Hand-over after the visit to the pressing plant.

They carry sheet panels from die to die on a transfer press. They need an air-driven jaw clamp gripper that takes a panel by its edge, holds it during the move and lets go. Several grippers share a panel.

**The job**
- Sheet 0.5 to 2 mm thick, oily. Each gripper carries 5 kg at up to 3 g.
- At least 1,000 N of grip at 6 bar.
- If an emergency stop dumps the air, the panel must stay held.
- Supply is filtered air through 6 mm tube and G1/8 (ISO 228) threads, from a remote 5/2 valve. Pressure wanders between 2 and 7 bar; it must still close and lock at 2. No electrics on the gripper.
- The jaws open 75 degrees. Opening and closing together take no more than 0.25 s.
- Closing must not shift the height of the panel's underside.
- A snagged panel may pull outward on either gripping face with 890 N. Nothing may break.
- Panel edges get rammed in too far. They want the insertion depth adjustable by at least 14 mm, with a face that survives the knocks.
- Worn gripping faces are changed on the press with hand tools.
- -30 to +80 C.

**Fit**
- With the jaws closed: at most 315 mm long, 95 wide, 90 high, and 2.5 kg.
- Their tooling has four M8 bolts, coming from behind, on 68 x 41 mm, and two 6 mm dowels 68 mm apart on the centre line.
- Some stations also steady the gripper in a split plate, 43 mm bore, 18 mm thick.

**Business**
- 300 a year. Works cost under 450 euros.
- We are a small machining shop. There is 3,000 euros for dedicated tooling, and one fitter assembles everything by hand.

The designer's answer:

The payload is the easy load. 5 kg at 3 g is 147 N. Oiled sheet between two faces at a friction of 0.15 and 1,000 N of grip slips at 300 N, so the grip target covers it twice. Harder are holding without air on any sheet from 0.5 to 2 mm, and getting the force through a 43 mm neck.

**A wedge that holds, and lets go again**

A toggle locks at one jaw position, so each sheet thickness would need its own setting. A shallow ramp locks anywhere along its length. I put a cam slot in the tail of one swinging jaw and drive a cross pin along it. The other jaw is fixed, so the panel's underside stays where it is, but for the jaw's spring and the point's bite.

The pin sits behind the pivot and is pulled away from it to close. It works the ramp at 32 to 44 mm from the pivot, where the lever is long, and finishes opening at 14 mm, where a little travel turns the jaw a lot. The stroke is 30 mm. The ramp takes 12 mm at 6.5 degrees and lifts the tip by 0.114 x ln(44/32) x 51.5 = 1.9 mm. With 0.2 mm of play, 2 mm sheet is therefore met on the ramp. The other 18 mm swing the jaw about 73 degrees, through a knee, an arc and a run-out that slows it before its stop.

A 10 mm roller turns on the 6 mm pin, so it resists with 0.6 of the friction. The sliders that guide the pin in the fork walls resist with all of it. The ramp therefore locks when 1.6 x friction exceeds 0.114, from 0.07 up.

**Twice the pull through a 43 mm neck**

At a friction of 0.12 the force across the ramp is the piston pull divided by 0.114 + 0.192. A single 28 mm bore with a 10 mm rod pulls 322 N at 6 bar, which gives about 650 N at the tip where the ramp starts: too little. One bore with double the area would be 38.3 mm, leaving 2.3 mm of wall inside the neck, just where the split plate squeezes. So I put two 28 mm cylinders in tandem. The neck keeps 7.5 mm of wall, and the extra 61 mm of length is available.

Both rod sides together pull 1,074 mm² x 0.6 = 644 N. That makes 2,100 N across the ramp. Where the ramp starts, 32 mm from the pivot, it turns the jaw with 67 N m and grips with 1,300 N; further along it grips harder. On 0.5 mm sheet, spring and bite use up the end of the ramp; I estimate 1,100 N there. For strength I take 2,400 N, for 7 bar and fresh grease.

Only the back of the rear piston opens the clamp, with 616 x 0.6 = 369 N. Undoing the ramp takes 2,100 x (0.192 - 0.114) = 164 N plus seal drag. At a friction of 0.25 it takes about 360 N, and that is the limit.

The pistons are stainless 303, each turned in one piece with its shaft. One long M5 screw ties both to the cross block. Bronze glands 59 mm apart guide the shafts, so the 27.6 mm pistons stay clear of the bores. Urethane rings cushion both ends of the stroke. Low-friction nitrile seals suit 2 bar and the temperature range.

**Two jaws side by side in one fork**

The body is 6061 aluminium, 44 x 46 mm, with a 25 mm fork between 9.5 mm walls. With the cam pin near mid-ramp, 39 mm from the pivot, 2,400 N of grip puts 2,400 x 51.5/39 = 3,170 N on it, three quarters of that on the nearer wall. A round roller would touch the aluminium along a line. A hardened slider with flats spreads 2,400 N over about 72 mm², which is 33 MPa.

The jaws share an 8 mm pivot pin, pressed into the walls so that only steel turns on steel. Even if grip and cam force, 5,570 N, crossed one section, it would shear at 111 MPa.

The fixed jaw could hang on the cam pin too, but then its angle would depend on play there. Instead an 8 mm hardened dowel in the far wall anchors it 48 mm from the pivot. The dowel takes 2,400 x 51.5/48 = 2,570 N, or 51 MPa in shear. The second roller runs free in this jaw's slot.

Both jaws are 42CrMo4. Forging would save chips, but dies for two jaws would use up the tooling money, so at 300 a year they are milled from plate. The cost aim settles the rest likewise: bar and plate everywhere, a laser-cut impact plate, and urethane cut from sheet and bonded.

The gripping faces are separate. The upper tip is 7075, because it swings furthest out: about 41 g against 115 g in steel. A cross rib takes the 890 N pull off its screws. The lower tip is a hardened steel point on a seat that hooks over the jaw's ledge. Its 3 mm spacer sets the gap; a thinner one shifts the range to thicker sheet.

A C45 impact plate, hardened, lies on the near side. Its slots are 38 mm between end centres and its screws span 22, so it moves forward 16 mm. In its rearmost place its nose is roughly level with the body; set forward, it takes the panel's edge.

The opening stop is a steel block with a urethane pad that lands flat on the fork wall at 75 degrees.

**Air and assembly**

Closing air enters the rear cylinder's front port, which opens into the rod side. From there a 3 mm gallery leads forward through the wall of the neck to the body's rod side. A tube outside would cross the neck, and the split plate would need a notch beyond 29 mm from the axis. The gallery leaves 1.7 mm of wall under the plate; a squeeze of 20 MPa would bend that with about 32 MPa. It is drilled 50 mm deep from the body's rear face and ends in a side port, which a plug shuts. Opening air enters at the rear. The back of the front piston breathes through a sintered vent on top.

The rear cylinder has two opposite corners cut away. The fitter lays low-head M6 screws in from the side and tightens them with a straight 4 mm bit through the threaded holes of the rear lugs. The flange later uses those same threads.

The order is:
1. A gland, a pad and the front piston go into the body.
2. The rear cylinder, with its own gland and pad, the rear piston, cross block and long screw follow.
3. The plug goes in, then the rear elbow while a spanner has room, then the flange.
4. The jaws are laid in the fork and the pivot and anchor pins pressed in.
5. Cam pin, rollers and sliders pass through the wall slots, and the side plates trap them.
6. Vent, port plug, front elbow and label come last.

Cam and pivot are greased through the open fork.

**Against the brief**

- Grip of 1,000 N at 6 bar: to be tested. At a friction of 0.12 it comes to 1,300 N or more, and an estimated 1,100 N on 0.5 mm sheet; above a friction of about 0.18 it can fall below 1,000 N, so the grease must keep it under that.
- 5 kg at 3 g: met by calculation at 6 bar, 147 N against about 330 N at slip on the thinnest sheet. Missed at 2 bar: on 2 mm sheet the grip falls to a third, about 440 N, and oily sheet slips at about 130 N. A panel could fall, so before any gripper is put to work a pressure booster and a regulator ahead of the valve must hold the clamps at a steady 6 bar; from 2 bar that takes a 4:1 booster, as one that doubles stops at 4. It uses extra air, and its size has to be worked out for all grippers on a panel and the 0.25 s cycle. The model has neither booster nor regulator yet.
- Sheet range, and closing and locking from 2 bar: to be tested.
- Holding without air: to be tested. It needs a friction above 0.07, and release needs it below 0.25, so the choice of grease matters. On the bare supply, a clamp closed at 7 bar also stays shut until the pressure is back above about 3.5 bar at a friction of 0.12; the regulated 6 bar prevents that.
- Opening of 75 degrees: met, the cam and the stop are both drawn for 75.
- Cycle: 2 x 30/320 = 0.19 s at the intended speed; to be tested with the customer's valve and tube.
- Underside height: not shown. The lower jaw is fixed, but it springs a little and its point bites, perhaps a few tenths of a millimetre in all. That has to be worked out, and the plant asked how much shift its dies allow.
- 890 N pull: to be tested. The rib sees about 22 MPa and the hook, with the seat tipping on it, about 120 MPa. The lower tip's 3.8 mm neck is weaker: the pull acts 10 mm above it and would bend it at about 1,650 MPa if it bore that alone. Whether tightening keeps the tip seated must be worked out before release; if it doesn't, the stud must be thicker.
- Insertion depth: met, 16 mm where 14 are asked; how the plate stands the knocks is to be tested.
- Changing faces: met, with hex keys and a 7 mm spanner. Threadlocker makes them stiff to undo.
- Temperature: to be tested. The piston and rod seals are rated for -30 to +80 C; the elbows and the port plug's seal still need checking.
- Air connection: met, G1/8 elbows for 6 mm tube and no electrics.
- Size closed: met, 282 x 85 x 77.5 mm within 315 x 95 x 90.
- Mass: met, estimated at 1.8 to 2.0 kg against 2.5.
- Tooling bolts and dowels: met, four M8 threads open to the rear on 68 x 41 mm, and two 6 mm H7 holes 68 mm apart on the centre line.
- Split plate: met. The neck is 43 mm and 18.5 long, and no part of the gripper crosses it. Both elbows sit behind the plate and point down; the supply tubes must be led clear of it.
- Cost and tooling budget: not costed. Stock material and no dies or moulds serve both. Before release, parts and assembly must be priced at 300 a year against 450 euros, and the fixtures against 3,000.

Two more weak spots. When open, the upper jaw's tail hangs 56 mm below the cylinder axis; the plant has yet to be asked whether there is room for it. And a clamp closed empty puts its steel point on the aluminium tip, which will mark and need changing; the tip needs a hardened insert there, which isn't in the model yet.

design.py (build123d, millimetres) builds the pieces and their assembly, and ends with product, the parts list, where each made piece names the folder of its shop programs. Its other words: bodies: what moves as one, the first standing still; joins: how the copies of a body hold; joints: a tree, each at 0 in the pose drawn; stops: copies that meet at the end of a range; followers: pushed along until they touch; cables: drawn only; order: each copy with the way it comes from, and how far; show: about six seconds of the product at work; stands: false if it is held, hung or bolted down; mounted: what a wall, door or bench holds; pushed: stays until it is moved on; yearly: how many are made in a year; spec: the ratings, loads, sizes and flows of such a product; drives: what moves each axis; tools: tool points with their payload. Part 1 of 2:

FILE: design.py
"""Pneumatic sheet-metal clamp with a cam-driven jaw. Two cylinders in tandem close it, the rear one opens it.

x runs along the cylinder toward the flange, y along the pivot pin, z toward the curved jaw.
Unless a comment says otherwise, places are measured from the pivot, on the cylinder's axis.
"""
from math import atan2, cos, degrees, hypot, pi, radians, sin, sqrt, tan

from build123d import *


# Fasteners: ISO 4762 heads (diameter, height, key), class 12.9, coarse pitch, clearance hole, counterbore
M5, M6, M8 = 5, 6, 8
HEAD = {M5: (8.5, 5, 4), M6: (10, 6, 5)}
LOW_HEAD = (10, 4, 4)  # DIN 7984 M6: its 4 mm bit, 4.6 across corners, passes the 5.0 core of an M6 hole
PITCH = {M5: 0.8, M6: 1, M8: 1.25}
WASHER, WASHER_T = {M5: (8.8, 5.1), M6: (9.9, 6.1)}, 1.6  # DIN 7980: outside, inside
CLEAR = {M5: 5.5, M6: 6.6}
COUNTERBORE = {M5: 10, M6: 11}
LEAD = 0.5  # lead-in of seats and spigots
SMALL_LEAD = 0.3  # lead-in of pins and tapped holes
DRILL_POINT = 140
PLAY, SPIGOT_PLAY = 0.03, 0.06  # off the diameter of ground pins and of turned spigots
SIDE_PLAY = 0.1

# Body
WIDTH, HEIGHT = 44, 46
NOSE_X, NOSE_BEVEL_X, NOSE_Z = -11, -2, 15
GAP, GAP_END_X, GAP_R = 25, 62, 2
NECK_X, COLLAR_X, BODY_END_X = 82, 100.5, 121
NECK_D = 43
PLATE_SCREW_Z, PLATE_SCREW_X, PLATE_SCREW_PITCH = 14.5, 5, 22
PLATE_SCREWS = [(PLATE_SCREW_X, PLATE_SCREW_Z), (PLATE_SCREW_X, -PLATE_SCREW_Z), (PLATE_SCREW_X + PLATE_SCREW_PITCH, -PLATE_SCREW_Z)]
CORNER_Y, CORNER_Z = 16, 18
CORNER_SCREWS = [(CORNER_Y, CORNER_Z), (-CORNER_Y, -CORNER_Z)]
CYLINDER_SCREW_L, CORNER_TAP, CORNER_DRILL = 25, 14, 17
DOWEL_D, DOWEL_L, DOWEL_PRESSED = 4, 10, 6
DOWEL_AT = (CORNER_Y, -CORNER_Z)
DOWEL_REAM, DOWEL_DRILL, DOWEL_PILOT_D, DOWEL_TIGHT_D, DOWEL_SLIP_D = 6.5, 8, 3.8, 3.98, 4.05
ANCHOR_AT, ANCHOR_D, ANCHOR_L, ANCHOR_LEAD = (46, -14), 8, 20, 1.6  # ISO 8734 dowel that fixes the lower jaw to the far wall
ANCHOR_TIGHT_D, ANCHOR_SLIP_D = 7.98, 8.03

# Cylinders
BORE, ROD_D, STROKE = 28, 10, 30
BORE_FLOOR_X, BORE_LEAD, BORE_LEAD_ANGLE = 69, 1.5, 20
PISTON_D, PISTON_L = 27.6, 9  # the two glands carry the pistons clear of their bores
PISTON_FILLET = 0.5  # the gland's lead-in clears it while the shock pad gives
PISTON_HOLE_D, ROD_SPIGOT_D, ROD_SPIGOT_L, ROD_RECESS = 5.3, 7, 2, 2.3
CORD, GROOVE_W, GROOVE_DEPTH = 2, 2.7, 1.7  # O-rings of spigot and plug
SOCKET_D = 29  # the bore's wider rear end, where the port comes in and the plug seals
PLUG_RING_ID = 25.5
PISTON_SEAL_ID, PISTON_SEAL_W, PISTON_GROOVE_W = 22, 2.3, 2.5
ROD_SEAL_OD, ROD_SEAL_W, ROD_GROOVE_W = 14, 2.8, 3.2
LIP_PRESS = 0.15  # how far the lips of these seals stand into their faces
SMALL_CORD, SCREW_SEAL_D, SCREW_SEAL_DEPTH = 1.5, 7.4, 4.6  # seal of the long screw
GLAND_D, GLAND_L, GLAND_TIGHT, GLAND_PLAY = 16, 7, 0.06, 0.1  # press fit and chrome take half of the play
GLAND_MOUTH_D, GLAND_MOUTH_L = 11.6, 1  # the wiper lip looks out through it
BOSS_D, BOSS_H = 19, 1.2  # centres a shock pad
PAD_D, PAD_T, PAD_PLAY = 25, 2, 0.6
LONG_SCREW_L, LONG_SCREW_THREAD, LONG_SCREW_HEAD_D, LONG_SCREW_SEAT_D = 120, 14, 10, 11
LONG_SCREW_KEY, LONG_SCREW_SOCKET = 3, 2

# Ports: G1/8 (ISO 228), major diameter and pitch
PORT_D, PORT_PITCH, PORT_CORE_D = 9.73, 0.907, 8.8
PORT_Z = 14
PORT_TAP, PORT_DEPTH = 7, 9.5
BODY_PORT_X = 71
VENT_X, VENT_TAP, VENT_DEPTH = 111, 6, 7.5  # on top, clear of the gallery
PASSAGE_D, PASSAGE_Z = 3, 11.5
PASSAGE_DEPTH = 19

# Rear cylinder, measured from its front face
REAR_L, FRONT_LUG, REAR_LUG = 61, 11, 14
REAR_FLOOR = 7
BEVEL_ANGLE, BEVEL_OFF = 42, 18.8  # the two cut corners: slope, and distance from the axis
REAR_PORTS_X = (9, 51.5)
GALLERY_Y, GALLERY_Z, GALLERY_SEAL_D, GALLERY_SEAL_DEPTH, GALLERY_CORD = -13.4, 12.5, 6, 0.8, 1  # takes closing air forward inside the neck's wall
PLUG_L, PLUG_NOSE_D, PLUG_NOSE_L, PLUG_COLLAR_D, PLUG_COLLAR_T = 12, 24, 4, 32, 1.8
PILOT_D, PILOT_L, PILOT_RECESS = 20, 3, 3.5
PLUG_SEAT_D, PLUG_SEAT_DEPTH = 32.5, 2  # deeper than the plug's collar, so that the flange seats on the cylinder

# Flange
FLANGE_W, FLANGE_H, FLANGE_T = 85, 55, 19
MOUNT_Y, MOUNT_Z, MOUNT_SINK_D = 68, 41, 12
MOUNT_SINK, HEAD_SINK = 7, 6.5  # counterbore depths
LOCATOR_D, LOCATOR_REAM, LOCATOR_PILOT_D, LOCATOR_DRILL = 6, 9, 5.8, 11  # H7, for the tooling's two ISO 8734 dowels
AXIS_HEIGHT = FLANGE_H / 2

# Cam
PIVOT_D, CAM_PIN_D, ROLLER_D, SLOT_W = 8, 6, 10, 10.3
PIVOT_TIGHT_D = 7.95  # the pin is pressed into both fork walls, so that only steel turns on steel
PIN_CLOSED_X = 44
OVERRUN = 1  # slots and tracks go on past each end of the stroke, so that the shock pads stop it
PIN_OPEN_X = PIN_CLOSED_X - STROKE
OPENING = 75
# The ramp lifts the tip 1.9, so that the thickest sheet is met past the knee.
# Roller and sliders hold it without air from a friction of 0.07 up, and one piston undoes it up to 0.25.
RAMP_L, RAMP_ANGLE, KNEE_R, KNEE_TURN = 12, 6.5, 7, 55  # locking ramp and the knee after it
RUN_OUT_R, RUN_OUT_ANGLE = 6.5, 25  # slows the jaw to 2 degrees a millimetre before its stop
SLIDER_D, TRACK_W, TRACK_R, SLIDER_PLAY = 13, 10.5, 3, 0.1
BLOCK_W, BLOCK_H, BLOCK_FRONT, BLOCK_REAR = 11, 12, 6, 16  # cross block, from the cam pin
BLOCK_TAP, BLOCK_NOSE_R = 12.5, 4
JAW_FACE_Y = GAP / 2 - SIDE_PLAY
TAIL_Y = BLOCK_W / 2 + SIDE_PLAY
TAIL_T = JAW_FACE_Y - TAIL_Y
HUB_R, HUB_BOSS_R, HUB_FILLET = 12.5, 7, 5.5

# Upper jaw
JAW_T, JAW_END_X, JAW_TOP_Z, JAW_UNDER_Z = 14.5, -78, 50, 25
BACK_X, BACK_R, TAIL_END_R = -19, 83, 10
THROAT_X, THROAT_R = -27, 16
STEP_OFF = 8  # the thick part ends this far above the cross block's middle when the jaw is open
WINDOW_AT, WINDOW_D = (10.5, 35), 8.5
STOP_AT, STOP_ANGLE, SPARE_AT = (-35, 34.5), -19, (-9, 39)
KEY_W, KEY_DEPTH, KEY_REACH, KEYWAY_L, FAR_KEY_L = 6, 2, 11.5, 25, 50
FAR_KEYS = [(STOP_AT, 62), (SPARE_AT, 40)]  # far keyways, by place and slope; in the rear one the stop ends the swing at 45 degrees
SEAT_X0, SEAT_X1, SEAT_DEPTH = -69, -49, 5.2
TIP_SCREWS_X = (-70, -45)
JAW_FAR_Y = JAW_T - JAW_FACE_Y
JAW_MID_Y = JAW_T / 2 - JAW_FACE_Y

# Upper tip
TIP_X0, TIP_X1, TIP_W, TIP_FACE_Z, TIP_RIB_H = -81, -35.5, 22, 12, 5
TIP_LIP_GAP, TIP_KEY_PLAY = 0.2, 0.05
TIP_BEVEL = 1.5  # clears the stop above the tip's rear edge

# Stop, measured from its screw along its length
STOP_W, STOP_T, STOP_FRONT, STOP_FRONT_LEAN = 18.5, 9, -13.5, 26
STOP_PAD_L, TEETH, TOOTH_H, TOOTH_R = 10, 5, 1.6, 1.5
RIB_H, RIB_PLAY, STOP_SINK, STOP_SINK_D, STOP_SQUEEZE = 1.8, 0.1, 5.5, 10.5, 0.3

# Lower jaw
LOW_TOP_Z, LOW_END_X, LOW_CHIN_X, LOW_CHIN_Z = -1, -57, -37, -25
LOW_HEEL_X, LOW_WAIST_X, LOW_TAIL_X, LOW_TAIL_Z, LOW_STEP_X, LOW_FILLET = -12, 0, 56, -22.5, -14, 6.5
SHOULDER_X, LEDGE_Z, RELIEF_AT, RELIEF_D = -46, -8.5, (-45.5, -9), 5
HOOK_W, HOOK_H, HOOK_BEVEL = 3, 4.5, 2  # stands on the ledge's front edge and takes the pull off the seat's screw
BUTTRESS_X, BUTTRESS_Z, BUTTRESS_H, BUTTRESS_FILLET = -34, -10.5, 8.5, 3
FAR_STEP_X, FAR_STEP = -40, 2
TIE_AT = (-34, -18)
SPACER_D, SPACER_ID, SPACER_L, SPOT_D = 10, 5.3, 10, 10.5
SPOT_Y = WIDTH / 2 - SPACER_L

# Tip seat and lower tip
SEAT_W, SEAT_BOTTOM_Z, SEAT_SCREW_Z = 18, -19.5, -14
GRIP_X, GRIP_Y = (LOW_END_X + SHOULDER_X) / 2, -4.5
SEAT_TAP = 8.5
HOOK_ROOM, HOOK_ROOM_R = 0.2, 2.5  # over the hook
POINT_D, POINT_FLATS, POINT_COLLAR = 8.5, 7, 2
POINT_H, POINT_CONE, POINT_LAND_D = 10, 2, 1  # the cone bites into the sheet
STUD_L, STUD_RELIEF, STUD_RELIEF_D = 9.5, 1.6, 3.8
TIP_SPACER_ID = 5.2

# Impact plate
PLATE_T, PLATE_H, PLATE_NOSE_X, PLATE_NOSE_R = 3, 45, -13.5, 18
PLATE_TAPER_X, PLATE_POINT_X, PLATE_POINT_R, PLATE_SLOT_END_X = 47, 75.5, 4, 43

# Side plate
SIDE_T, SIDE_H, SIDE_X0, SIDE_X1, SIDE_R, SIDE_BEVEL = 15, 54, -8, 76, 5, 14
SIDE_STEP_X, SIDE_STEP = 61, 1
TOE_T, TOE_R, TOE_SLOPE = 7, 7, 13
SIDE_SINK = 8
POCKETS_X, POCKET_END_X, POCKET_Z, POCKET_H, POCKET_R, POCKET_DEPTH = (14, 36), 70, 15, 13, 4.5, 11

# Fittings
TUBE_D, TUBE_BORE, TUBE_IN = 6, 4, 12
FITTING_THREAD_L, FITTING_BORE, FITTING_AF = 5.5, 4.2, 11
ELBOW_BASE_D, ELBOW_BASE_H, ELBOW_HEX_H, ELBOW_AXIS_H = 12.8, 1.2, 3, 13.3
ELBOW_D = 8
SLEEVE_D, SLEEVE_X, NUT_D, NUT_X, NUT_END_X, COLLET_D, COLLET_X, ELBOW_REACH = 11.2, 5.5, 10.4, 11.5, 16, 7.6, 17, 18
ELBOW_AIMS = (-90, -77)  # down, so that the tubes stay clear of the split plate
PORT_PLUG_HEAD = (14, 3, 5)  # diameter, height, key
VENT_HEX_H, FILTER_D, FILTER_T, FILTER_SINK = 4, 9, 2, 1
LABEL_X, LABEL_W, LABEL_L, LABEL_T, LABEL_R = 72, 11, 33, 0.1, 1

# Places that follow from these sizes
REAR_END_X = BODY_END_X + REAR_L
PISTON_X = BORE_FLOOR_X + PAD_T + STROKE + PISTON_L  # its rear face, with the jaw closed
SPIGOT_L = BODY_END_X - PISTON_X - PAD_T
REAR_PISTON_X = BODY_END_X + REAR_FLOOR + PAD_T + STROKE + PISTON_L
FLOORS_X = (BORE_FLOOR_X, BODY_END_X + REAR_FLOOR)
ROD_GROOVE_Z = GLAND_MOUTH_L - GLAND_L
ROD_END_X = PIN_CLOSED_X + BLOCK_REAR
PISTON_REACH = PISTON_X - ROD_END_X
REAR_PISTON_REACH = REAR_PISTON_X - PISTON_X
PORTS_X = tuple(BODY_END_X + x for x in REAR_PORTS_X)
WALL_T = (WIDTH - GAP) / 2
GALLERY_RING_ID = GALLERY_SEAL_D - 2 * GALLERY_CORD
TIP_SPACER_T = TIP_FACE_Z - POINT_H - LOW_TOP_Z  # the tips meet at the end of the stroke
PIN_L = WIDTH - 2 * SIDE_PLAY
ROLLER_L, SLIDER_L = TAIL_T - SIDE_PLAY, WALL_T - 2 * SIDE_PLAY
BORE_L = PAD_T + STROKE + PISTON_L - 1
PLUG_GROOVE_Z = (PLUG_SEAT_DEPTH + PLUG_L - PLUG_NOSE_L) / 2
MOUNT_HOLES = [(i * MOUNT_Y / 2, k * MOUNT_Z / 2) for i, k in ((1, 1), (-1, 1), (-1, -1), (1, -1))]
LOCATORS = [(way * MOUNT_Y / 2, 0) for way in (1, -1)]
HOOK_X, HOOK_Z = LOW_END_X + HOOK_W, LEDGE_Z + HOOK_H
TIP_RIBS = [(TIP_X0, JAW_END_X - TIP_LIP_GAP), (SEAT_X0 + TIP_KEY_PLAY, SEAT_X1 - TIP_KEY_PLAY)]
BUTTRESS = [(SHOULDER_X, LOW_TOP_Z), (SHOULDER_X, SEAT_BOTTOM_Z), (BUTTRESS_X, BUTTRESS_Z), (BUTTRESS_X, LOW_TOP_Z)]
STOP_PAD_ANGLE = OPENING - 90 - STOP_ANGLE
STOP_PAD_FACE = STOP_SQUEEZE - HEIGHT / 2 - STOP_AT[0] * sin(radians(OPENING)) + STOP_AT[1] * cos(radians(OPENING))

BASE = (Align.CENTER, Align.CENTER, Align.MIN)
HANG = (Align.CENTER, Align.CENTER, Align.MAX)


def polar(length, angle, start=(0, 0)):
    return (start[0] + length * cos(radians(angle)), start[1] + length * sin(radians(angle)))


def side(y):
    """The plane at y, with x and z as its axes; its normal is -y."""
    return Plane.XZ.offset(-y)


def across(x):
    """The plane at x, with y and z as its axes; its normal is +x."""
    return Plane.YZ.offset(x)


def on_near(y, *places):
    return [Location((x, y, z), (90, 0, 0)) for x, z in places]


def on_far(y, *places):
    return [Location((x, y, z), (-90, 0, 0)) for x, z in places]


def on_rear(x, *places):
    return [Location((x, y, z), (0, 90, 0)) for y, z in places]


def on_front(x, *places):
    return [Location((x, y, z), (0, -90, 0)) for y, z in places]


def nearest(shapes, *points):
    return [shapes.sort_by_distance(point)[0] for point in points]


def half_section(*points):
    """A closed outline of (radius, z), to be revolved about z."""
    with BuildSketch(Plane.XZ) as outline:
        with BuildLine():
            Polyline(*points, close=True)
        make_face()
    return outline.sketch


def hole(*steps, lead=0, point=False):
    """The room of a hole that goes down from z = 0 in steps of (diameter, depth)."""
    points, top = [(0, 0)], 0
    for d, depth in steps:
        points += [(d / 2 + lead, 0), (d / 2, -lead)] if lead and not top else [(d / 2, -top)]
        points.append((d / 2, -depth))
        top = depth
    points.append((0, -top - point * d / 2 / tan(radians(DRILL_POINT / 2))))
    with BuildPart() as room:
        revolve(half_section(*points), Axis.Z)
    return room.part


def tapped(d, depth, drilled=None):
    if drilled:
        return hole((d, depth), (d - PITCH[d], drilled), lead=SMALL_LEAD, point=True)
    return hole((d, depth), lead=SMALL_LEAD)


def counterbored(d, sink, depth):
    return hole((COUNTERBORE[d], sink), (CLEAR[d], depth))


def port():
    return hole((PORT_D, PORT_TAP), (PORT_CORE_D, PORT_DEPTH), lead=SMALL_LEAD)


def dowel_hole(d):
    return hole((d, DOWEL_REAM), (DOWEL_PILOT_D, DOWEL_DRILL), lead=SMALL_LEAD, point=True)


def bore_profile(depth, mouth=0):
    """(radius, z) down a cylinder to the shaft's way out, with flat lead-ins for the seals."""
    flare, step = BORE_LEAD * tan(radians(BORE_LEAD_ANGLE)), BORE_L - depth
    return [(SOCKET_D / 2 + flare, -mouth), (SOCKET_D / 2, -mouth - BORE_LEAD), (SOCKET_D / 2, step), (BORE / 2, step - BORE_LEAD),
            (BORE / 2, -depth), (GLAND_D / 2 + LEAD, -depth), (GLAND_D / 2, -depth - LEAD)]


def cylinder_bore(depth, mouth=0):
    with BuildPart() as room:
        revolve(half_section((0, -mouth), *bore_profile(depth, mouth), (0, -depth - LEAD)), Axis.Z)
    return room.part


def ring_groove(z, root=SOCKET_D - 2 * GROOVE_DEPTH, width=GROOVE_W):
    """The room of the seal's groove at z on a spigot, plug or piston."""
    with BuildPart() as room:
        with Locations((0, 0, z)):
            Cylinder(SOCKET_D / 2 + 1, width)
            Cylinder(root / 2, width, mode=Mode.SUBTRACT)
    return room.part


# ---------------------------------------------------------------- body, rear cylinder and flange

def body_outline():
    with BuildSketch() as outline:
        with BuildLine():
            Polyline((NOSE_X, 0), (NOSE_X, NOSE_Z), (NOSE_BEVEL_X, HEIGHT / 2), (BODY_END_X, HEIGHT / 2), (BODY_END_X, 0))
            mirror(about=Plane.XZ)
        make_face()
    return outline.sketch


def slider_track():
    with BuildSketch() as track:
        with Locations((PIN_OPEN_X + STROKE / 2, 0)):
            RectangleRounded(STROKE + SLIDER_D + 2 * OVERRUN, TRACK_W, TRACK_R)
    return track.sketch


def make_body():
    with BuildPart() as body:
        extrude(side(0) * body_outline(), amount=WIDTH / 2, both=True)
        with BuildSketch(across(NECK_X)):
            Circle(HEIGHT)
            Circle(NECK_D / 2, mode=Mode.SUBTRACT)
        extrude(amount=COLLAR_X - NECK_X, mode=Mode.SUBTRACT)
        with BuildSketch() as gap:  # fork
            with Locations((GAP_END_X, 0)):
                Rectangle(GAP_END_X - 2 * NOSE_X, GAP, align=(Align.MAX, Align.CENTER))
            fillet(gap.vertices().group_by(Axis.X)[-1], GAP_R)
            with Locations((NOSE_X, 0)):
                Rectangle((GAP / 2 + SMALL_LEAD) * sqrt(2), (GAP / 2 + SMALL_LEAD) * sqrt(2), rotation=45)
        extrude(amount=HEIGHT, both=True, mode=Mode.SUBTRACT)
        extrude(side(0) * slider_track(), amount=WIDTH, both=True, mode=Mode.SUBTRACT)
        with Locations(*on_near(-WIDTH / 2, (0, 0)), *on_far(WIDTH / 2, (0, 0))):
            add(hole((PIVOT_TIGHT_D, WALL_T), lead=LEAD), mode=Mode.SUBTRACT)
        with Locations(*on_far(WIDTH / 2, ANCHOR_AT)):
            add(hole((ANCHOR_TIGHT_D, WALL_T), lead=LEAD), mode=Mode.SUBTRACT)
        with Locations(*on_near(-WIDTH / 2, *PLATE_SCREWS), *on_far(WIDTH / 2, *PLATE_SCREWS)):
            add(tapped(M5, WALL_T), mode=Mode.SUBTRACT)
        with Locations(*on_rear(BODY_END_X, (0, 0))):
            add(cylinder_bore(BODY_END_X - BORE_FLOOR_X), mode=Mode.SUBTRACT)
            add(hole((GLAND_D, BODY_END_X - GAP_END_X)), mode=Mode.SUBTRACT)
        with Locations(*on_near(-WIDTH / 2, (BODY_PORT_X, PORT_Z))):
            add(port(), mode=Mode.SUBTRACT)
        with Locations(*on_near(-WIDTH / 2, (BODY_PORT_X, PASSAGE_Z))):
            add(hole((PASSAGE_D, PASSAGE_DEPTH)), mode=Mode.SUBTRACT)
        with Locations(*on_rear(BODY_END_X, (GALLERY_Y, GALLERY_Z))):  # gallery, inside the neck's wall
            add(hole((PASSAGE_D, BODY_END_X - BODY_PORT_X), point=True), mode=Mode.SUBTRACT)
        with Locations((VENT_X, 0, HEIGHT / 2)):
            add(hole((PORT_D, VENT_TAP), (PORT_CORE_D, VENT_DEPTH), (PASSAGE_D, (HEIGHT - BORE) / 2), lead=SMALL_LEAD), mode=Mode.SUBTRACT)
        with Locations(*on_rear(BODY_END_X, *CORNER_SCREWS)):
            add(tapped(M6, CORNER_TAP, CORNER_DRILL), mode=Mode.SUBTRACT)
        with Locations(*on_rear(BODY_END_X, DOWEL_AT)):
            add(dowel_hole(DOWEL_TIGHT_D), mode=Mode.SUBTRACT)
    return body.part


def spigot_profile():
    r = (SOCKET_D - SPIGOT_PLAY) / 2
    return [(BOSS_D / 2, SPIGOT_L + BOSS_H), (BOSS_D / 2, SPIGOT_L), (r - LEAD, SPIGOT_L), (r, SPIGOT_L - LEAD), (r, 0)]


def cylinder_spigot():
    with BuildPart() as spigot:
        revolve(half_section((0, SPIGOT_L + BOSS_H), *spigot_profile(), (0, 0)), Axis.Z)
    return spigot.part


def make_rear_cylinder():
    """Origin: the middle of its front face."""
    with BuildPart() as cylinder:
        with BuildSketch(across(0)):
            Rectangle(WIDTH, HEIGHT)
        extrude(amount=REAR_L)
        with BuildSketch(across(FRONT_LUG)):  # cut corners, which give room to the screws
            with PolarLocations(BEVEL_OFF, 2, start_angle=90 - BEVEL_ANGLE):
                Rectangle(HEIGHT, HEIGHT, align=(Align.MIN, Align.CENTER))
        extrude(amount=REAR_L - FRONT_LUG - REAR_LUG, mode=Mode.SUBTRACT)
        with Locations(*on_front(0, (0, 0))):  # the spigot shuts the body's bore
            add(cylinder_spigot())
            add(ring_groove(SPIGOT_L / 2), mode=Mode.SUBTRACT)
        with Locations(*on_rear(REAR_L, (0, 0))):
            add(hole((PLUG_SEAT_D, PLUG_SEAT_DEPTH)), mode=Mode.SUBTRACT)
            add(cylinder_bore(REAR_L - REAR_FLOOR, PLUG_SEAT_DEPTH), mode=Mode.SUBTRACT)
            add(hole((GLAND_D, REAR_L + SPIGOT_L + BOSS_H)), mode=Mode.SUBTRACT)  # takes the second gland
        with Locations(*on_near(-WIDTH / 2, *[(x, PORT_Z) for x in REAR_PORTS_X])):
            add(port(), mode=Mode.SUBTRACT)
        with Locations(*on_near(-WIDTH / 2, *[(x, PASSAGE_Z) for x in REAR_PORTS_X])):  # one at each end of the bore
            add(hole((PASSAGE_D, PASSAGE_DEPTH)), mode=Mode.SUBTRACT)
        with Locations(*on_front(0, (GALLERY_Y, GALLERY_Z))):
            add(hole((GALLERY_SEAL_D, GALLERY_SEAL_DEPTH), (PASSAGE_D, REAR_PORTS_X[0]), point=True), mode=Mode.SUBTRACT)
        with Locations(*on_front(0, *CORNER_SCREWS)):
            add(hole((CLEAR[M6], FRONT_LUG)), mode=Mode.SUBTRACT)
        with Locations(*on_rear(REAR_L, *CORNER_SCREWS)):
            add(tapped(M6, REAR_LUG), mode=Mode.SUBTRACT)
        with Locations(*on_front(0, DOWEL_AT)):
            add(dowel_hole(DOWEL_SLIP_D), mode=Mode.SUBTRACT)
        with Locations(*on_rear(REAR_L, DOWEL_AT)):
            add(dowel_hole(DOWEL_TIGHT_D), mode=Mode.SUBTRACT)
    return cylinder.part


def make_flange():
    """Origin: the middle of its front face. It sits on two dowels of the tooling and is bolted from behind with four M8, clear of the elbows."""
    with BuildPart() as flange:
        with BuildSketch(across(0)):
            Rectangle(FLANGE_W, FLANGE_H)
        extrude(amount=FLANGE_T)
        with Locations(*on_front(0, *MOUNT_HOLES)):
            add(hole((MOUNT_SINK_D, MOUNT_SINK), lead=SMALL_LEAD), mode=Mode.SUBTRACT)
        with Locations(*on_rear(FLANGE_T, *MOUNT_HOLES)):
            add(tapped(M8, FLANGE_T - MOUNT_SINK), mode=Mode.SUBTRACT)
        with Locations(*on_rear(FLANGE_T, *LOCATORS)):
            add(hole((LOCATOR_D, LOCATOR_REAM), (LOCATOR_PILOT_D, LOCATOR_DRILL), lead=SMALL_LEAD, point=True), mode=Mode.SUBTRACT)
        with Locations(*on_rear(FLANGE_T, *CORNER_SCREWS)):
            add(counterbored(M6, HEAD_SINK, FLANGE_T), mode=Mode.SUBTRACT)
        with Locations(*on_front(0, (0, 0))):
            add(hole((PILOT_D, PILOT_RECESS), lead=LEAD), mode=Mode.SUBTRACT)
        with Locations(*on_front(0, DOWEL_AT)):
            add(dowel_hole(DOWEL_SLIP_D), mode=Mode.SUBTRACT)
    return flange.part


def plug_profile():
    r, land = (SOCKET_D - SPIGOT_PLAY) / 2, PLUG_L - PLUG_NOSE_L
    return [(PLUG_NOSE_D / 2 - LEAD, PLUG_L), (PLUG_NOSE_D / 2, PLUG_L - LEAD), (PLUG_NOSE_D / 2, land), (r - LEAD, land), (r, land - LEAD),
            (r, PLUG_COLLAR_T), (PLUG_COLLAR_D / 2, PLUG_COLLAR_T), (PLUG_COLLAR_D / 2, 0)]


def pilot_profile():
    r = (PILOT_D - SPIGOT_PLAY) / 2
    return [(r, 0), (r, LEAD - PILOT_L), (r - LEAD, -PILOT_L)]


def make_rear_plug():
    """Origin: the face that lies on the flange; the nose points up. Air reaches the piston round the nose."""
    with BuildPart() as plug:
        revolve(half_section((0, PLUG_L), *plug_profile(), *pilot_profile(), (0, -PILOT_L)), Axis.Z)
        add(ring_groove(PLUG_GROOVE_Z), mode=Mode.SUBTRACT)
    return plug.part


def gland_profile():
    r = (GLAND_D + GLAND_TIGHT) / 2
    return [(r - LEAD, -GLAND_L), (r, LEAD - GLAND_L), (r, 0), (BOSS_D / 2, 0), (BOSS_D / 2, BOSS_H)]


def make_rod_gland():
    """Origin: the underside of its collar, which lies on the bore's floor."""
    bore, mouth = (ROD_D + GLAND_PLAY) / 2, GLAND_MOUTH_D / 2
    with BuildPart() as gland:
        revolve(half_section((mouth, -GLAND_L), *gland_profile(), (bore + LEAD, BOSS_H), (bore, BOSS_H - LEAD), (bore, ROD_GROOVE_Z), (mouth, ROD_GROOVE_Z)), Axis.Z)
        with Locations((0, 0, ROD_GROOVE_Z)):
            Cylinder(ROD_SEAL_OD / 2, ROD_GROOVE_W, align=BASE, mode=Mode.SUBTRACT)
    return gland.part


def shock_pad_outline():
    with BuildSketch() as outline:
        Circle(PAD_D / 2)
        Circle((BOSS_D + PAD_PLAY) / 2, mode=Mode.SUBTRACT)
    return outline.sketch


def make_shock_pad():
    with BuildPart() as pad:
        extrude(shock_pad_outline(), amount=PAD_T)
    return pad.part


# ---------------------------------------------------------------- piston group

def shaft_profile(reach):
    rod, spigot, end = ROD_D / 2, (ROD_SPIGOT_D - SPIGOT_PLAY) / 2, reach + ROD_SPIGOT_L
    return [(spigot - SMALL_LEAD, end), (spigot, end - SMALL_LEAD), (spigot, reach), (rod - SMALL_LEAD, reach), (rod, reach - 2 * LEAD), (rod, PISTON_L)]


def piston_profile():
    r = PISTON_D / 2
    return [(r - LEAD, PISTON_L), (r, PISTON_L - LEAD), (r, LEAD), (r - LEAD, 0)]


def piston_blank(reach):
    """A piston with its shaft. Origin: the middle of its rear face; the shaft points up, to its shoulder at reach."""
    bore = PISTON_HOLE_D / 2
    with BuildPart() as piston:
        revolve(half_section((bore, reach + ROD_SPIGOT_L), *shaft_profile(reach), *piston_profile(), (bore, 0)), Axis.Z)
        fillet(nearest(piston.edges(), (0, ROD_D / 2, PISTON_L)), PISTON_FILLET)
        add(ring_groove(PISTON_L / 2, PISTON_SEAL_ID, PISTON_GROOVE_W), mode=Mode.SUBTRACT)
    return piston.part


def make_piston():
    with BuildPart() as piston:
        add(piston_blank(PISTON_REACH))
        with Locations(Rot(180, 0, 0)):  # takes the rear piston's spigot
            add(hole((ROD_SPIGOT_D, ROD_RECESS), lead=SMALL_LEAD), mode=Mode.SUBTRACT)
    return piston.part


def make_rear_piston():
    with BuildPart() as piston:
        add(piston_blank(REAR_PISTON_REACH))
        with Locations(Rot(180, 0, 0)):  # seat of the long screw's head, and its seal below
            add(hole((SCREW_SEAL_D, SCREW_SEAL_DEPTH), lead=(LONG_SCREW_SEAT_D - SCREW_SEAL_D) / 2), mode=Mode.SUBTRACT)
    return piston.part


def make_long_screw():
    """A countersunk socket screw with a plain shank for its seal. Origin: the middle of its top face."""
    head, seat, shank = LONG_SCREW_HEAD_D / 2, LONG_SCREW_SEAT_D / 2, M5 / 2
    with BuildPart() as screw:
        revolve(half_section((0, 0), (head, 0), (head, head - seat), (shank, shank - seat), (shank, -LONG_SCREW_L), (0, -LONG_SCREW_L)), Axis.Z)
        with BuildSketch():
            RegularPolygon(LONG_SCREW_KEY / 2, 6, major_radius=False)
        extrude(amount=-LONG_SCREW_SOCKET, mode=Mode.SUBTRACT)
    return screw.part


def cross_block_outline():
    with BuildSketch() as outline:
        with Locations((-BLOCK_FRONT, 0)):
            Rectangle(BLOCK_FRONT + BLOCK_REAR, BLOCK_H, align=(Align.MIN, Align.CENTER))
        fillet(outline.vertices().group_by(Axis.X)[0], BLOCK_NOSE_R)
    return outline.sketch


def make_cross_block():
    """Origin: the middle of the cam pin's hole."""
    with BuildPart() as block:
        extrude(side(0) * cross_block_outline(), amount=BLOCK_W / 2, both=True)
        with Locations(*on_near(-BLOCK_W / 2, (0, 0)), *on_far(BLOCK_W / 2, (0, 0))):
            add(hole((CAM_PIN_D, BLOCK_W / 2), lead=SMALL_LEAD), mode=Mode.SUBTRACT)
        with Locations(*on_rear(BLOCK_REAR, (0, 0))):
            add(hole((ROD_SPIGOT_D, ROD_RECESS), (M5, BLOCK_TAP), (M5 - PITCH[M5], BLOCK_REAR), lead=SMALL_LEAD), mode=Mode.SUBTRACT)
    return block.part


def pin(d, length, lead):
    with BuildPart() as part:
        Cylinder(d / 2, length)
        chamfer(part.edges().filter_by(GeomType.CIRCLE), lead)
    return part.part


def make_cam_pin():
    return pin(CAM_PIN_D - PLAY, PIN_L, LEAD)


def make_pivot_pin():
    return pin(PIVOT_D - PLAY, PIN_L, LEAD)


def bush(d, length):
    with BuildPart() as part:
        Cylinder(d / 2, length)
        Hole(CAM_PIN_D / 2)
        chamfer(part.edges().filter_by(GeomType.CIRCLE), SMALL_LEAD)
    return part.part


def make_cam_roller():
    return bush(ROLLER_D, ROLLER_L)


def make_slider():
    with BuildPart() as slider:
        add(bush(SLIDER_D, SLIDER_L))
        Box(2 * SLIDER_D, TRACK_W - SLIDER_PLAY, 2 * SLIDER_L, mode=Mode.INTERSECT)
    return slider.part


# ---------------------------------------------------------------- jaws

def cam_track():
    """The middle of the upper jaw's slot: a locking ramp of even slope, a knee, an arc that swings the jaw open, and a run-out.

    At each end it lies off the roller's middle: the wall that works there has a pin's play, and the other wall the rest.
    """
    first, last, off = 180 - RAMP_ANGLE, 180 + OPENING - RUN_OUT_ANGLE, (SLOT_W - ROLLER_D - PLAY) / 2
    closed, opened = polar(off, first + 90, (PIN_CLOSED_X, 0)), polar(off, last - 90, polar(PIN_OPEN_X, OPENING))
    ramp_r = (PIN_CLOSED_X - RAMP_L / 2) / sin(radians(RAMP_ANGLE))
    ramp_centre, out_centre = polar(ramp_r, first + 90, closed), polar(RUN_OUT_R, last + 90, opened)
    with BuildLine() as track:
        ramp = CenterArc(ramp_centre, ramp_r, first - 90 - degrees(OVERRUN / ramp_r), degrees((OVERRUN + RAMP_L) / ramp_r))
        knee = JernArc(ramp @ 1, ramp % 1, KNEE_R, -KNEE_TURN)
        inward, away = (knee % 1).rotate(Axis.Z, 90), Vector(out_centre) - knee @ 1
        swing_r = (away.length**2 - RUN_OUT_R**2) / (2 * (away.dot(inward) - RUN_OUT_R))
        swing = TangentArc(knee @ 1, Vector(out_centre) + (away - inward * swing_r).normalized() * RUN_OUT_R, tangent=knee % 1)
        TangentArc(swing @ 1, polar(RUN_OUT_R, last - 90 + degrees(OVERRUN / RUN_OUT_R), out_centre), tangent=swing % 1)
    return track.wire()


def cam_slot():
    with BuildSketch() as slot:
        SlotArc(cam_track(), SLOT_W)
    return slot.sketch


def upper_jaw_outline():
    throat = (THROAT_X, JAW_UNDER_Z - THROAT_R)
    toward = degrees(atan2(throat[1], throat[0]))
    hub_r = hypot(*throat) - THROAT_R
    back_z = JAW_TOP_Z - BACK_R
    tail_end = (BACK_X + sqrt(BACK_R**2 - (-hub_r - back_z) ** 2), -hub_r)
    with BuildSketch() as outline:
        with BuildLine():
            Polyline((THROAT_X, JAW_UNDER_Z), (JAW_END_X, JAW_UNDER_Z), (JAW_END_X, JAW_TOP_Z), (BACK_X, JAW_TOP_Z))
            RadiusArc((BACK_X, JAW_TOP_Z), tail_end, BACK_R)
            Line(tail_end, (0, -hub_r))
            RadiusArc((0, -hub_r), polar(hub_r, toward), hub_r)
            RadiusArc(polar(hub_r, toward), (THROAT_X, JAW_UNDER_Z), -THROAT_R)
        make_face()
        fillet(nearest(outline.vertices(), tail_end), TAIL_END_R)
    return outline.sketch


def upper_jaw_relief():
    """Where the far side is cut down to the tail, so that cross block and lower jaw pass."""
    with BuildSketch() as relief:
        with Locations(polar(STEP_OFF, OPENING + 90)):
            Rectangle(2 * BACK_R, BACK_R, rotation=OPENING, align=(Align.CENTER, Align.MAX))
        Circle(HUB_BOSS_R, mode=Mode.SUBTRACT)
        with Locations(Rot(0, 0, OPENING)):
            Rectangle(2 * HUB_BOSS_R, STEP_OFF, align=(Align.CENTER, Align.MIN), mode=Mode.SUBTRACT)
        fillet(nearest(relief.vertices(), *[polar(way * HUB_BOSS_R, OPENING, polar(STEP_OFF, OPENING + 90)) for way in (1, -1)]), HUB_FILLET)
    return relief.sketch


def stop_keyway():
    """Takes the stop's rib, and runs out through the jaw's underside."""
    with BuildSketch() as keyway:
        with Locations(polar(KEY_REACH - KEYWAY_L / 2, STOP_ANGLE + 90, STOP_AT)):
            SlotCenterToCenter(KEYWAY_L, KEY_W, rotation=STOP_ANGLE + 90)
    return keyway.sketch


def make_upper_jaw():
    with BuildPart() as jaw:
        extrude(side(JAW_FAR_Y) * upper_jaw_outline(), amount=JAW_T, dir=(0, -1, 0))
        extrude(side(-TAIL_Y) * upper_jaw_relief(), amount=JAW_T, dir=(0, 1, 0), mode=Mode.SUBTRACT)
        extrude(side(0) * cam_slot(), amount=GAP, both=True, mode=Mode.SUBTRACT)
        with BuildSketch(side(JAW_FAR_Y)):
            for place, slope in FAR_KEYS:
                with Locations(place):
                    Rectangle(FAR_KEY_L, KEY_W, rotation=slope)
        extrude(amount=KEY_DEPTH, mode=Mode.SUBTRACT)
        extrude(side(-JAW_FACE_Y) * stop_keyway(), amount=KEY_DEPTH, dir=(0, 1, 0), mode=Mode.SUBTRACT)
        with BuildSketch(side(0)):  # takes the tip's rib
            with Locations((SEAT_X0, JAW_UNDER_Z)):
                Rectangle(SEAT_X1 - SEAT_X0, SEAT_DEPTH, align=Align.MIN)
        extrude(amount=GAP, both=True, mode=Mode.SUBTRACT)
        with Locations(*on_near(-JAW_FACE_Y, (0, 0))):
            add(hole((PIVOT_D, JAW_T), lead=LEAD), mode=Mode.SUBTRACT)
        with Locations(*on_near(-JAW_FACE_Y, WINDOW_AT)):
            add(hole((WINDOW_D, JAW_T)), mode=Mode.SUBTRACT)
        with Locations(*on_near(-JAW_FACE_Y, STOP_AT, SPARE_AT)):
            add(tapped(M6, JAW_T), mode=Mode.SUBTRACT)
        with Locations(*[(x, JAW_MID_Y, JAW_TOP_Z) for x in TIP_SCREWS_X]):
            add(counterbored(M6, HEAD_SINK, JAW_TOP_Z - JAW_UNDER_Z), mode=Mode.SUBTRACT)
    return jaw.part


def make_upper_tip():
    """Origin: at the pivot's x, on the face that bears on the jaw."""
    with BuildPart() as tip:
        with BuildSketch(side(0)):
            with Locations((TIP_X0, TIP_FACE_Z - JAW_UNDER_Z)):
                Rectangle(TIP_X1 - TIP_X0, JAW_UNDER_Z - TIP_FACE_Z, align=Align.MIN)
            for x0, x1 in TIP_RIBS:
                with Locations((x0, 0)):
                    Rectangle(x1 - x0, TIP_RIB_H, align=Align.MIN)
        extrude(amount=TIP_W / 2, both=True)
        chamfer(tip.edges().filter_by(Axis.Y).group_by(Axis.Z)[-1], SMALL_LEAD)
        chamfer(nearest(tip.edges(), (TIP_X1, 0, 0)), TIP_BEVEL)
        with Locations(*[(x, 0, TIP_RIB_H) for x in TIP_SCREWS_X]):
            add(hole((CLEAR[M6], TIP_RIB_H), (M6, TIP_RIB_H + JAW_UNDER_Z - TIP_FACE_Z)), mode=Mode.SUBTRACT)
    return tip.part


def stop_end(reach, angle):
    """The corners of an end of the stop that lies reach from its screw and looks toward angle; first the one at -y."""
    return [((reach - y * sin(radians(angle))) / cos(radians(angle)), y) for y in (-STOP_W / 2, STOP_W / 2)]


def serration(a, b):
    """Tips and roots of the teeth from a to b; the metal lies on the left."""
    along, length = degrees(atan2(b[1] - a[1], b[0] - a[0])), hypot(b[0] - a[0], b[1] - a[1])
    return [polar(TOOTH_H * (k % 2), along + 90, polar(length * k / (2 * TEETH), along, a)) for k in range(2 * TEETH + 1)]


def stop_outline():
    rear = serration(*stop_end(STOP_PAD_FACE - STOP_PAD_L, STOP_PAD_ANGLE))
    front = serration(*stop_end(STOP_FRONT * cos(radians(STOP_FRONT_LEAN)), STOP_FRONT_LEAN)[::-1])
    with BuildSketch() as outline:
        Polygon(*rear, *front, align=None)
        fillet(nearest(outline.vertices(), *rear[1::2], *front[1::2]), TOOTH_R)
    return outline.sketch


def stop_pad_outline():
    face, root = stop_end(STOP_PAD_FACE, STOP_PAD_ANGLE), stop_end(0, 0)
    with BuildSketch() as outline:
        Polygon(*face, *root[::-1], align=None)
        add(stop_outline(), mode=Mode.SUBTRACT)
    return outline.sketch


def make_stop_block():
    """Origin: the screw's axis, on the face that lies on the jaw."""
    with BuildPart() as stop:
        extrude(stop_outline(), amount=STOP_T, dir=(0, 0, 1))
        Box(KEY_W - RIB_PLAY, STOP_W, RIB_H, align=HANG)
        with Locations((0, 0, STOP_T)):
            add(hole((STOP_SINK_D, STOP_SINK), (CLEAR[M6], STOP_T + RIB_H)), mode=Mode.SUBTRACT)
    return stop.part


def make_stop_pad():
    with BuildPart() as pad:
        extrude(stop_pad_outline(), amount=STOP_T, dir=(0, 0, 1))
    return pad.part


def lower_jaw_outline():
    with BuildSketch() as outline:
        Polygon((LOW_END_X, LOW_TOP_Z), (LOW_END_X, LOW_CHIN_Z), (LOW_CHIN_X, -AXIS_HEIGHT), (LOW_HEEL_X, -AXIS_HEIGHT), (LOW_WAIST_X, LOW_TAIL_Z),
                (LOW_TAIL_X, LOW_TAIL_Z), (LOW_TAIL_X, HUB_R), (0, HUB_R), (0, LOW_TOP_Z), align=None)
        Circle(HUB_R)
        fillet(outline.vertices().group_by(Axis.X)[-1], TAIL_END_R)
        fillet(nearest(outline.vertices(), (LOW_WAIST_X, LOW_TAIL_Z), (LOW_HEEL_X, -AXIS_HEIGHT)), TAIL_END_R)
        fillet(nearest(outline.vertices(), (-HUB_R, LOW_TOP_Z)), LOW_FILLET)
    return outline.sketch


def straight_slot():
    """The second roller runs free in it: the anchor pin takes the jaw's load, and the roller only keeps the far slider in its wall."""
    with BuildSketch() as slot:
        with Locations((PIN_OPEN_X + STROKE / 2, 0)):
            SlotCenterToCenter(STROKE + 2 * OVERRUN, TRACK_W)
    return slot.sketch


def lower_jaw_relief():
    """Where the near side is cut down to the tail, so that the cross block passes."""
    with BuildSketch() as relief:
        Rectangle(2 * LOW_TAIL_X, 3 * AXIS_HEIGHT, align=(Align.MIN, Align.CENTER))
        Circle(HUB_BOSS_R, mode=Mode.SUBTRACT)
        fillet(nearest(relief.vertices(), (0, HUB_BOSS_R), (0, -HUB_BOSS_R)), HUB_FILLET)
    return relief.sketch


def make_lower_jaw():
    with BuildPart() as jaw:
        extrude(side(0) * lower_jaw_outline(), amount=JAW_FACE_Y, dir=(0, 1, 0))
        with BuildSketch(side(0)):  # ledge for the tip seat, with its hook
            Polygon((SHOULDER_X, LOW_TOP_Z), (LOW_END_X, LOW_TOP_Z), (LOW_END_X, HOOK_Z), (HOOK_X - HOOK_BEVEL, HOOK_Z), (HOOK_X, HOOK_Z - HOOK_BEVEL),
                    (HOOK_X, LEDGE_Z), (SHOULDER_X, LEDGE_Z), align=None)
        extrude(amount=GAP, both=True, mode=Mode.SUBTRACT)
        with BuildSketch(side(0)):  # buttress behind the tip seat
            Polygon(*BUTTRESS, align=None)
        extrude(amount=BUTTRESS_H)
        fillet(nearest(jaw.edges(), (BUTTRESS_X, 0, (LOW_TOP_Z + BUTTRESS_Z) / 2)), BUTTRESS_FILLET)
        with Locations((LOW_STEP_X, JAW_FAR_Y + SIDE_PLAY, 0)):  # room for the upper jaw's hub
            Box(2 * LOW_TAIL_X, GAP, 3 * AXIS_HEIGHT, align=(Align.MIN, Align.MAX, Align.CENTER), mode=Mode.SUBTRACT)
        extrude(side(TAIL_Y) * lower_jaw_relief(), amount=GAP, dir=(0, -1, 0), mode=Mode.SUBTRACT)
        with Locations((FAR_STEP_X, JAW_FACE_Y - FAR_STEP, 0)):
            Box(GAP, GAP, 3 * AXIS_HEIGHT, align=(Align.MAX, Align.MIN, Align.CENTER), mode=Mode.SUBTRACT)
        extrude(side(0) * straight_slot(), amount=GAP, both=True, mode=Mode.SUBTRACT)
        with Locations(*on_near(JAW_FAR_Y + SIDE_PLAY, (0, 0))):
            add(hole((PIVOT_D, JAW_FACE_Y), lead=LEAD), mode=Mode.SUBTRACT)
        with Locations(*on_far(JAW_FACE_Y, ANCHOR_AT)):
            add(hole((ANCHOR_SLIP_D, TAIL_T), lead=SMALL_LEAD), mode=Mode.SUBTRACT)
        with Locations(*on_near(-BUTTRESS_H, RELIEF_AT)):  # clears the corner of the ledge
            add(hole((RELIEF_D, GAP)), mode=Mode.SUBTRACT)
        with Locations(*on_near(0, (GRIP_X, SEAT_SCREW_Z), TIE_AT)):
            add(tapped(M5, JAW_FACE_Y), mode=Mode.SUBTRACT)
        with Locations(*on_far(JAW_FACE_Y, TIE_AT)):  # spot face for the spacer
            add(hole((SPOT_D, JAW_FACE_Y - SPOT_Y)), mode=Mode.SUBTRACT)
    return jaw.part


def seat_tongue():
    """The half of the tip seat that lies on the ledge, between hook and shoulder."""
    end, flank = SHOULDER_X - GRIP_X, HOOK_X + TIP_KEY_PLAY - GRIP_X
    roof, ledge = HOOK_Z + HOOK_ROOM - LOW_TOP_Z, LEDGE_Z - LOW_TOP_Z
    with BuildSketch() as tongue:
        Polygon((end, 0), (-end, 0), (-end, roof), (flank, roof), (flank, ledge), (end, ledge), align=None)
        fillet(nearest(tongue.vertices(), (flank, roof)), HOOK_ROOM_R)
    return tongue.sketch


def make_tip_seat():
    """Origin: the middle of its top face. It rests on the lower jaw's ledge and is screwed to its side."""
    with BuildPart() as seat:
        Box(SHOULDER_X - LOW_END_X, SEAT_W / 2, LOW_TOP_Z - SEAT_BOTTOM_Z, align=(Align.CENTER, Align.MAX, Align.MAX))
        extrude(side(0) * seat_tongue(), amount=SEAT_W / 2, dir=(0, 1, 0))
        with Locations(*on_near(-SEAT_W / 2, (0, SEAT_SCREW_Z - LOW_TOP_Z))):
            add(hole((CLEAR[M5], SEAT_W / 2)), mode=Mode.SUBTRACT)
        with Locations((0, GRIP_Y, 0)):
            add(hole((M5, SEAT_TAP), (M5 - PITCH[M5], LOW_TOP_Z - SEAT_SCREW_Z), lead=SMALL_LEAD), mode=Mode.SUBTRACT)
    return seat.part


def make_lower_tip():
    """Origin: the underside of its head."""
    r, stud, neck = POINT_D / 2, M5 / 2, STUD_RELIEF_D / 2
    with BuildPart() as tip:
        revolve(half_section((0, -STUD_L), (stud - LEAD, -STUD_L), (stud, LEAD - STUD_L), (stud, -STUD_RELIEF), (neck, -STUD_RELIEF), (neck, 0),
                             (r, 0), (r, POINT_H - POINT_CONE), (POINT_LAND_D / 2, POINT_H), (0, POINT_H)), Axis.Z)
        with Locations((0, 0, POINT_COLLAR)), PolarLocations(POINT_FLATS / 2, 2):
            Box(POINT_D, POINT_D, POINT_H, align=(Align.MIN, Align.CENTER, Align.MIN), mode=Mode.SUBTRACT)
    return tip.part


def make_tip_spacer():
    """The lower tip is screwed down on it. Faced so that the tips just meet, it locks on sheet of 0.5 to 2; a thinner one takes as much more."""
    with BuildPart() as spacer:
        Cylinder(POINT_D / 2, TIP_SPACER_T, align=BASE)
        Hole(TIP_SPACER_ID / 2)
    return spacer.part


# ---------------------------------------------------------------- side plates

def impact_plate_outline():
    with BuildSketch() as outline:
        Polygon((PLATE_NOSE_X, PLATE_H / 2), (PLATE_NOSE_X, -PLATE_H / 2), (PLATE_TAPER_X, -PLATE_H / 2), (PLATE_POINT_X, 0),
                (PLATE_TAPER_X, PLATE_H / 2), align=None)
        fillet(outline.vertices().group_by(Axis.X)[0], PLATE_NOSE_R)
        fillet(outline.vertices().group_by(Axis.X)[-2:][0] + outline.vertices().group_by(Axis.X)[-1], PLATE_POINT_R)
        with Locations(((PLATE_SCREW_X + PLATE_SLOT_END_X) / 2, 0)), GridLocations(0, 2 * PLATE_SCREW_Z, 1, 2):
            SlotCenterToCenter(PLATE_SLOT_END_X - PLATE_SCREW_X, CLEAR[M5], mode=Mode.SUBTRACT)
    return outline.sketch


def make_impact_plate():
    with BuildPart() as plate:
        extrude(impact_plate_outline(), amount=PLATE_T)
    return plate.part


def side_plate_block():
    top = SIDE_H / 2
    with BuildSketch() as block:
        Polygon((SIDE_X0, -top), (SIDE_X1, -top), (SIDE_X1, top), (SIDE_X0 + SIDE_BEVEL, top), (SIDE_X0, top - SIDE_BEVEL), align=None)
        fillet(block.vertices().filter_by_position(Axis.X, SIDE_X0 + 1, SIDE_X1) + nearest(block.vertices(), (SIDE_X0, top - SIDE_BEVEL)), SIDE_R)
    return block.sketch


def side_plate_outline():
    upper = polar(TOE_R, 90 + TOE_SLOPE, TIE_AT)
    root = (SIDE_X0, upper[1] + (SIDE_X0 - upper[0]) * tan(radians(TOE_SLOPE)))
    lower = (TIE_AT[0], TIE_AT[1] - TOE_R)
    with BuildSketch() as outline:
        with BuildLine():
            Polyline(lower, (SIDE_X0, -SIDE_H / 2), root, upper)
            ThreePointArc(upper, polar(TOE_R, 180, TIE_AT), lower)
        make_face()
        add(side_plate_block())
        fillet(nearest(outline.vertices(), root), TOE_R)
    return outline.sketch

def side_plate_pockets():
    with BuildSketch() as pockets:
        for x, z in zip(POCKETS_X, (POCKET_Z, -POCKET_Z)):
            with Locations((x, z)):
                RectangleRounded(POCKET_END_X - x, POCKET_H, POCKET_R, align=(Align.MIN, Align.CENTER))
    return pockets.sketch


def make_side_plate():
    """Origin: the pivot's axis, on the face that lies on the body. Its toe steadies the lower jaw."""
    with BuildPart() as plate:
        extrude(side(0) * side_plate_outline(), amount=TOE_T, dir=(0, 1, 0))
        extrude(side(0) * side_plate_block(), amount=SIDE_T, dir=(0, 1, 0))
        with Locations((SIDE_STEP_X, SIDE_T - SIDE_STEP, 0)):
            Box(SIDE_H, SIDE_T, 2 * SIDE_H, align=(Align.MIN, Align.MIN, Align.CENTER), mode=Mode.SUBTRACT)
        extrude(side(0) * side_plate_pockets(), amount=POCKET_DEPTH, dir=(0, 1, 0), mode=Mode.SUBTRACT)
        with Locations(*on_far(SIDE_T, *PLATE_SCREWS)):
            add(counterbored(M5, SIDE_SINK, SIDE_T), mode=Mode.SUBTRACT)
        with Locations(*on_far(TOE_T, TIE_AT)):
            add(hole((CLEAR[M5], TOE_T)), mode=Mode.SUBTRACT)
    return plate.part


# ---------------------------------------------------------------- bought parts

def make_cap_screw(d, length, head=None):
    head_d, head_h, key = head or HEAD[d]
    with BuildPart() as screw:
        Cylinder(head_d / 2, head_h, align=BASE)
        chamfer(screw.edges().sort_by(Axis.Z)[-1], d / 12)
        Cylinder(d / 2, length, align=HANG)
        chamfer(screw.edges().sort_by(Axis.Z)[0], 0.6)
        with BuildSketch(Plane.XY.offset(head_h)):
            RegularPolygon(key / 2, 6, major_radius=False)
        extrude(amount=-0.55 * head_h, mode=Mode.SUBTRACT)
    return screw.part


def make_ring(outside, inside, height):
    with BuildPart() as ring:
        Cylinder(outside / 2, height, align=BASE)
        Hole(inside / 2)
    return ring.part


def make_o_ring(inside, cord):
    with BuildPart() as ring:
        Torus((inside + cord) / 2, cord / 2)
    return ring.part


def make_piston_seal():
    """Two round beads on a web that is folded like a Z, so that they press lightly."""
    middle, depth = (BORE + PISTON_SEAL_ID) / 4, (BORE - PISTON_SEAL_ID) / 2 + 2 * LIP_PRESS
    with BuildPart() as seal:
        with BuildSketch(Plane.XZ):
            with Locations((middle, 0)):
                SlotOverall(depth, PISTON_SEAL_W)
            with Locations(*[(middle + way * depth / 7, way * PISTON_SEAL_W / 3) for way in (1, -1)]):
                Rectangle(depth / 9, PISTON_SEAL_W, mode=Mode.SUBTRACT)
        revolve(axis=Axis.Z)
    return seal.part


def make_rod_seal():
    """A U-cup with its heel on z = 0 and its lips toward the air; the wiper lip points down."""
    rod, groove, w = ROD_D / 2, ROD_SEAL_OD / 2, ROD_SEAL_W
    with BuildPart() as seal:
        revolve(half_section((groove - 0.1, 0), (groove - 0.1, 1), (groove + LIP_PRESS, w - 0.3), (groove - 0.4, w), (groove - 0.8, w / 2),
                             (rod + 0.8, w / 2), (rod + 0.4, w), (rod - LIP_PRESS, w - 0.3), (rod + 0.2, 1), (rod + 0.2, 0.3),
                             (rod - LIP_PRESS, -GLAND_MOUTH_L), (rod + 0.3, -GLAND_MOUTH_L), (rod + 0.7, 0)), Axis.Z)
    return seal.part


def make_anchor_pin():
    with BuildPart() as anchor:
        with Locations((0, 0, ANCHOR_LEAD)):
            Cylinder(ANCHOR_D / 2, ANCHOR_L - ANCHOR_LEAD, align=BASE)
        fillet(anchor.edges().sort_by(Axis.Z)[-1], 0.08 * ANCHOR_D)  # the end that is struck
        Cone(ANCHOR_D / 2 - ANCHOR_LEAD * tan(radians(15)), ANCHOR_D / 2, ANCHOR_LEAD, align=BASE)  # the lead
    return anchor.part


def make_dowel():
    with BuildPart() as dowel:
        Cylinder(DOWEL_D / 2, DOWEL_L, align=BASE)
        chamfer(dowel.edges().filter_by(GeomType.CIRCLE), 0.4)
    return dowel.part


def fitting_stud(hex_from, hex_to):
    """The G1/8 thread and hexagon of a fitting; it seats on z = 0."""
    with BuildPart() as stud:
        with BuildSketch(Plane.XY.offset(hex_from)):
            RegularPolygon(FITTING_AF / 2, 6, major_radius=False)
        extrude(amount=hex_to - hex_from)
        revolve(half_section((0, 0), (FITTING_AF, 0), (FITTING_AF, hex_to - FITTING_AF / 4), (FITTING_AF / 2 - 0.1, hex_to), (0, hex_to)), Axis.Z, mode=Mode.INTERSECT)
        Cylinder(PORT_D / 2, FITTING_THREAD_L, align=HANG)
        chamfer(stud.edges().sort_by(Axis.Z)[0], LEAD)
    return stud.part


def make_elbow():
    """It seats on z = 0; the tube goes in from +x."""
    foot, r, bore = ELBOW_BASE_H + ELBOW_HEX_H, ELBOW_D / 2, FITTING_BORE / 2
    with BuildPart() as elbow:
        with BuildSketch(Plane.XZ) as leg:
            with Locations((0, ELBOW_AXIS_H)):
                Polygon((0, 0), (ELBOW_REACH, 0), (ELBOW_REACH, NUT_D / 2), (COLLET_X, NUT_D / 2), (COLLET_X, COLLET_D / 2), (NUT_END_X, COLLET_D / 2),
                        (NUT_END_X, NUT_D / 2), (NUT_X, NUT_D / 2), (NUT_X, SLEEVE_D / 2), (SLEEVE_X, SLEEVE_D / 2), (SLEEVE_X, r), (0, r), align=None)
            fillet(nearest(leg.vertices(), (SLEEVE_X, ELBOW_AXIS_H + SLEEVE_D / 2)), 1)
        revolve(axis=Axis((0, 0, ELBOW_AXIS_H), (1, 0, 0)))
        with Locations((0, 0, foot)):
            Cylinder(r - 0.1, ELBOW_AXIS_H - foot, align=BASE)
        with Locations((0, 0, ELBOW_AXIS_H)):
            Sphere(r + 0.05, rotation=(0, 0, 180))
        add(fitting_stud(ELBOW_BASE_H, foot), rotation=(0, 0, 25))
        Cylinder(ELBOW_BASE_D / 2, ELBOW_BASE_H, align=BASE)
        with Locations((0, 0, -FITTING_THREAD_L)):
            Cylinder(bore, FITTING_THREAD_L + ELBOW_AXIS_H + bore, align=BASE, mode=Mode.SUBTRACT)
        with Locations(*on_rear(ELBOW_REACH, (0, ELBOW_AXIS_H))):
            add(hole((TUBE_D, TUBE_IN), (TUBE_BORE, ELBOW_REACH)), mode=Mode.SUBTRACT)
    return elbow.part


def make_breather():
    with BuildPart() as vent:
        add(fitting_stud(0, VENT_HEX_H))
        with Locations((0, 0, VENT_HEX_H)):
            add(hole((FILTER_D, FILTER_SINK), (FITTING_BORE, VENT_HEX_H + FITTING_THREAD_L)), mode=Mode.SUBTRACT)
    return vent.part


def make_breather_filter():
    with BuildPart() as disc:
        with Locations((0, 0, VENT_HEX_H - FILTER_SINK)):
            Cylinder(FILTER_D / 2, FILTER_T, align=BASE)
        fillet(disc.edges().sort_by(Axis.Z)[-1], FILTER_T - FILTER_SINK)
    return disc.part


def make_label():
    with BuildPart() as label:
        with BuildSketch():
            RectangleRounded(LABEL_W, LABEL_L, LABEL_R)
        extrude(amount=LABEL_T)
    return label.part


if __name__ == "__main__":
    up = Pos(0, 0, AXIS_HEIGHT)
    forward, rearward, upright = Rot(0, -90, 0), Rot(0, 90, 0), Rot(90, 0, 0)
    stop = up * Pos(STOP_AT[0], -JAW_FACE_Y, STOP_AT[1]) * upright * Rot(0, 0, STOP_ANGLE)
    ports = [up * place for place in on_near(-WIDTH / 2, *[(x, PORT_Z) for x in PORTS_X])]
    vent = up * Pos(VENT_X, 0, HEIGHT / 2) * Rot(0, 0, 25)
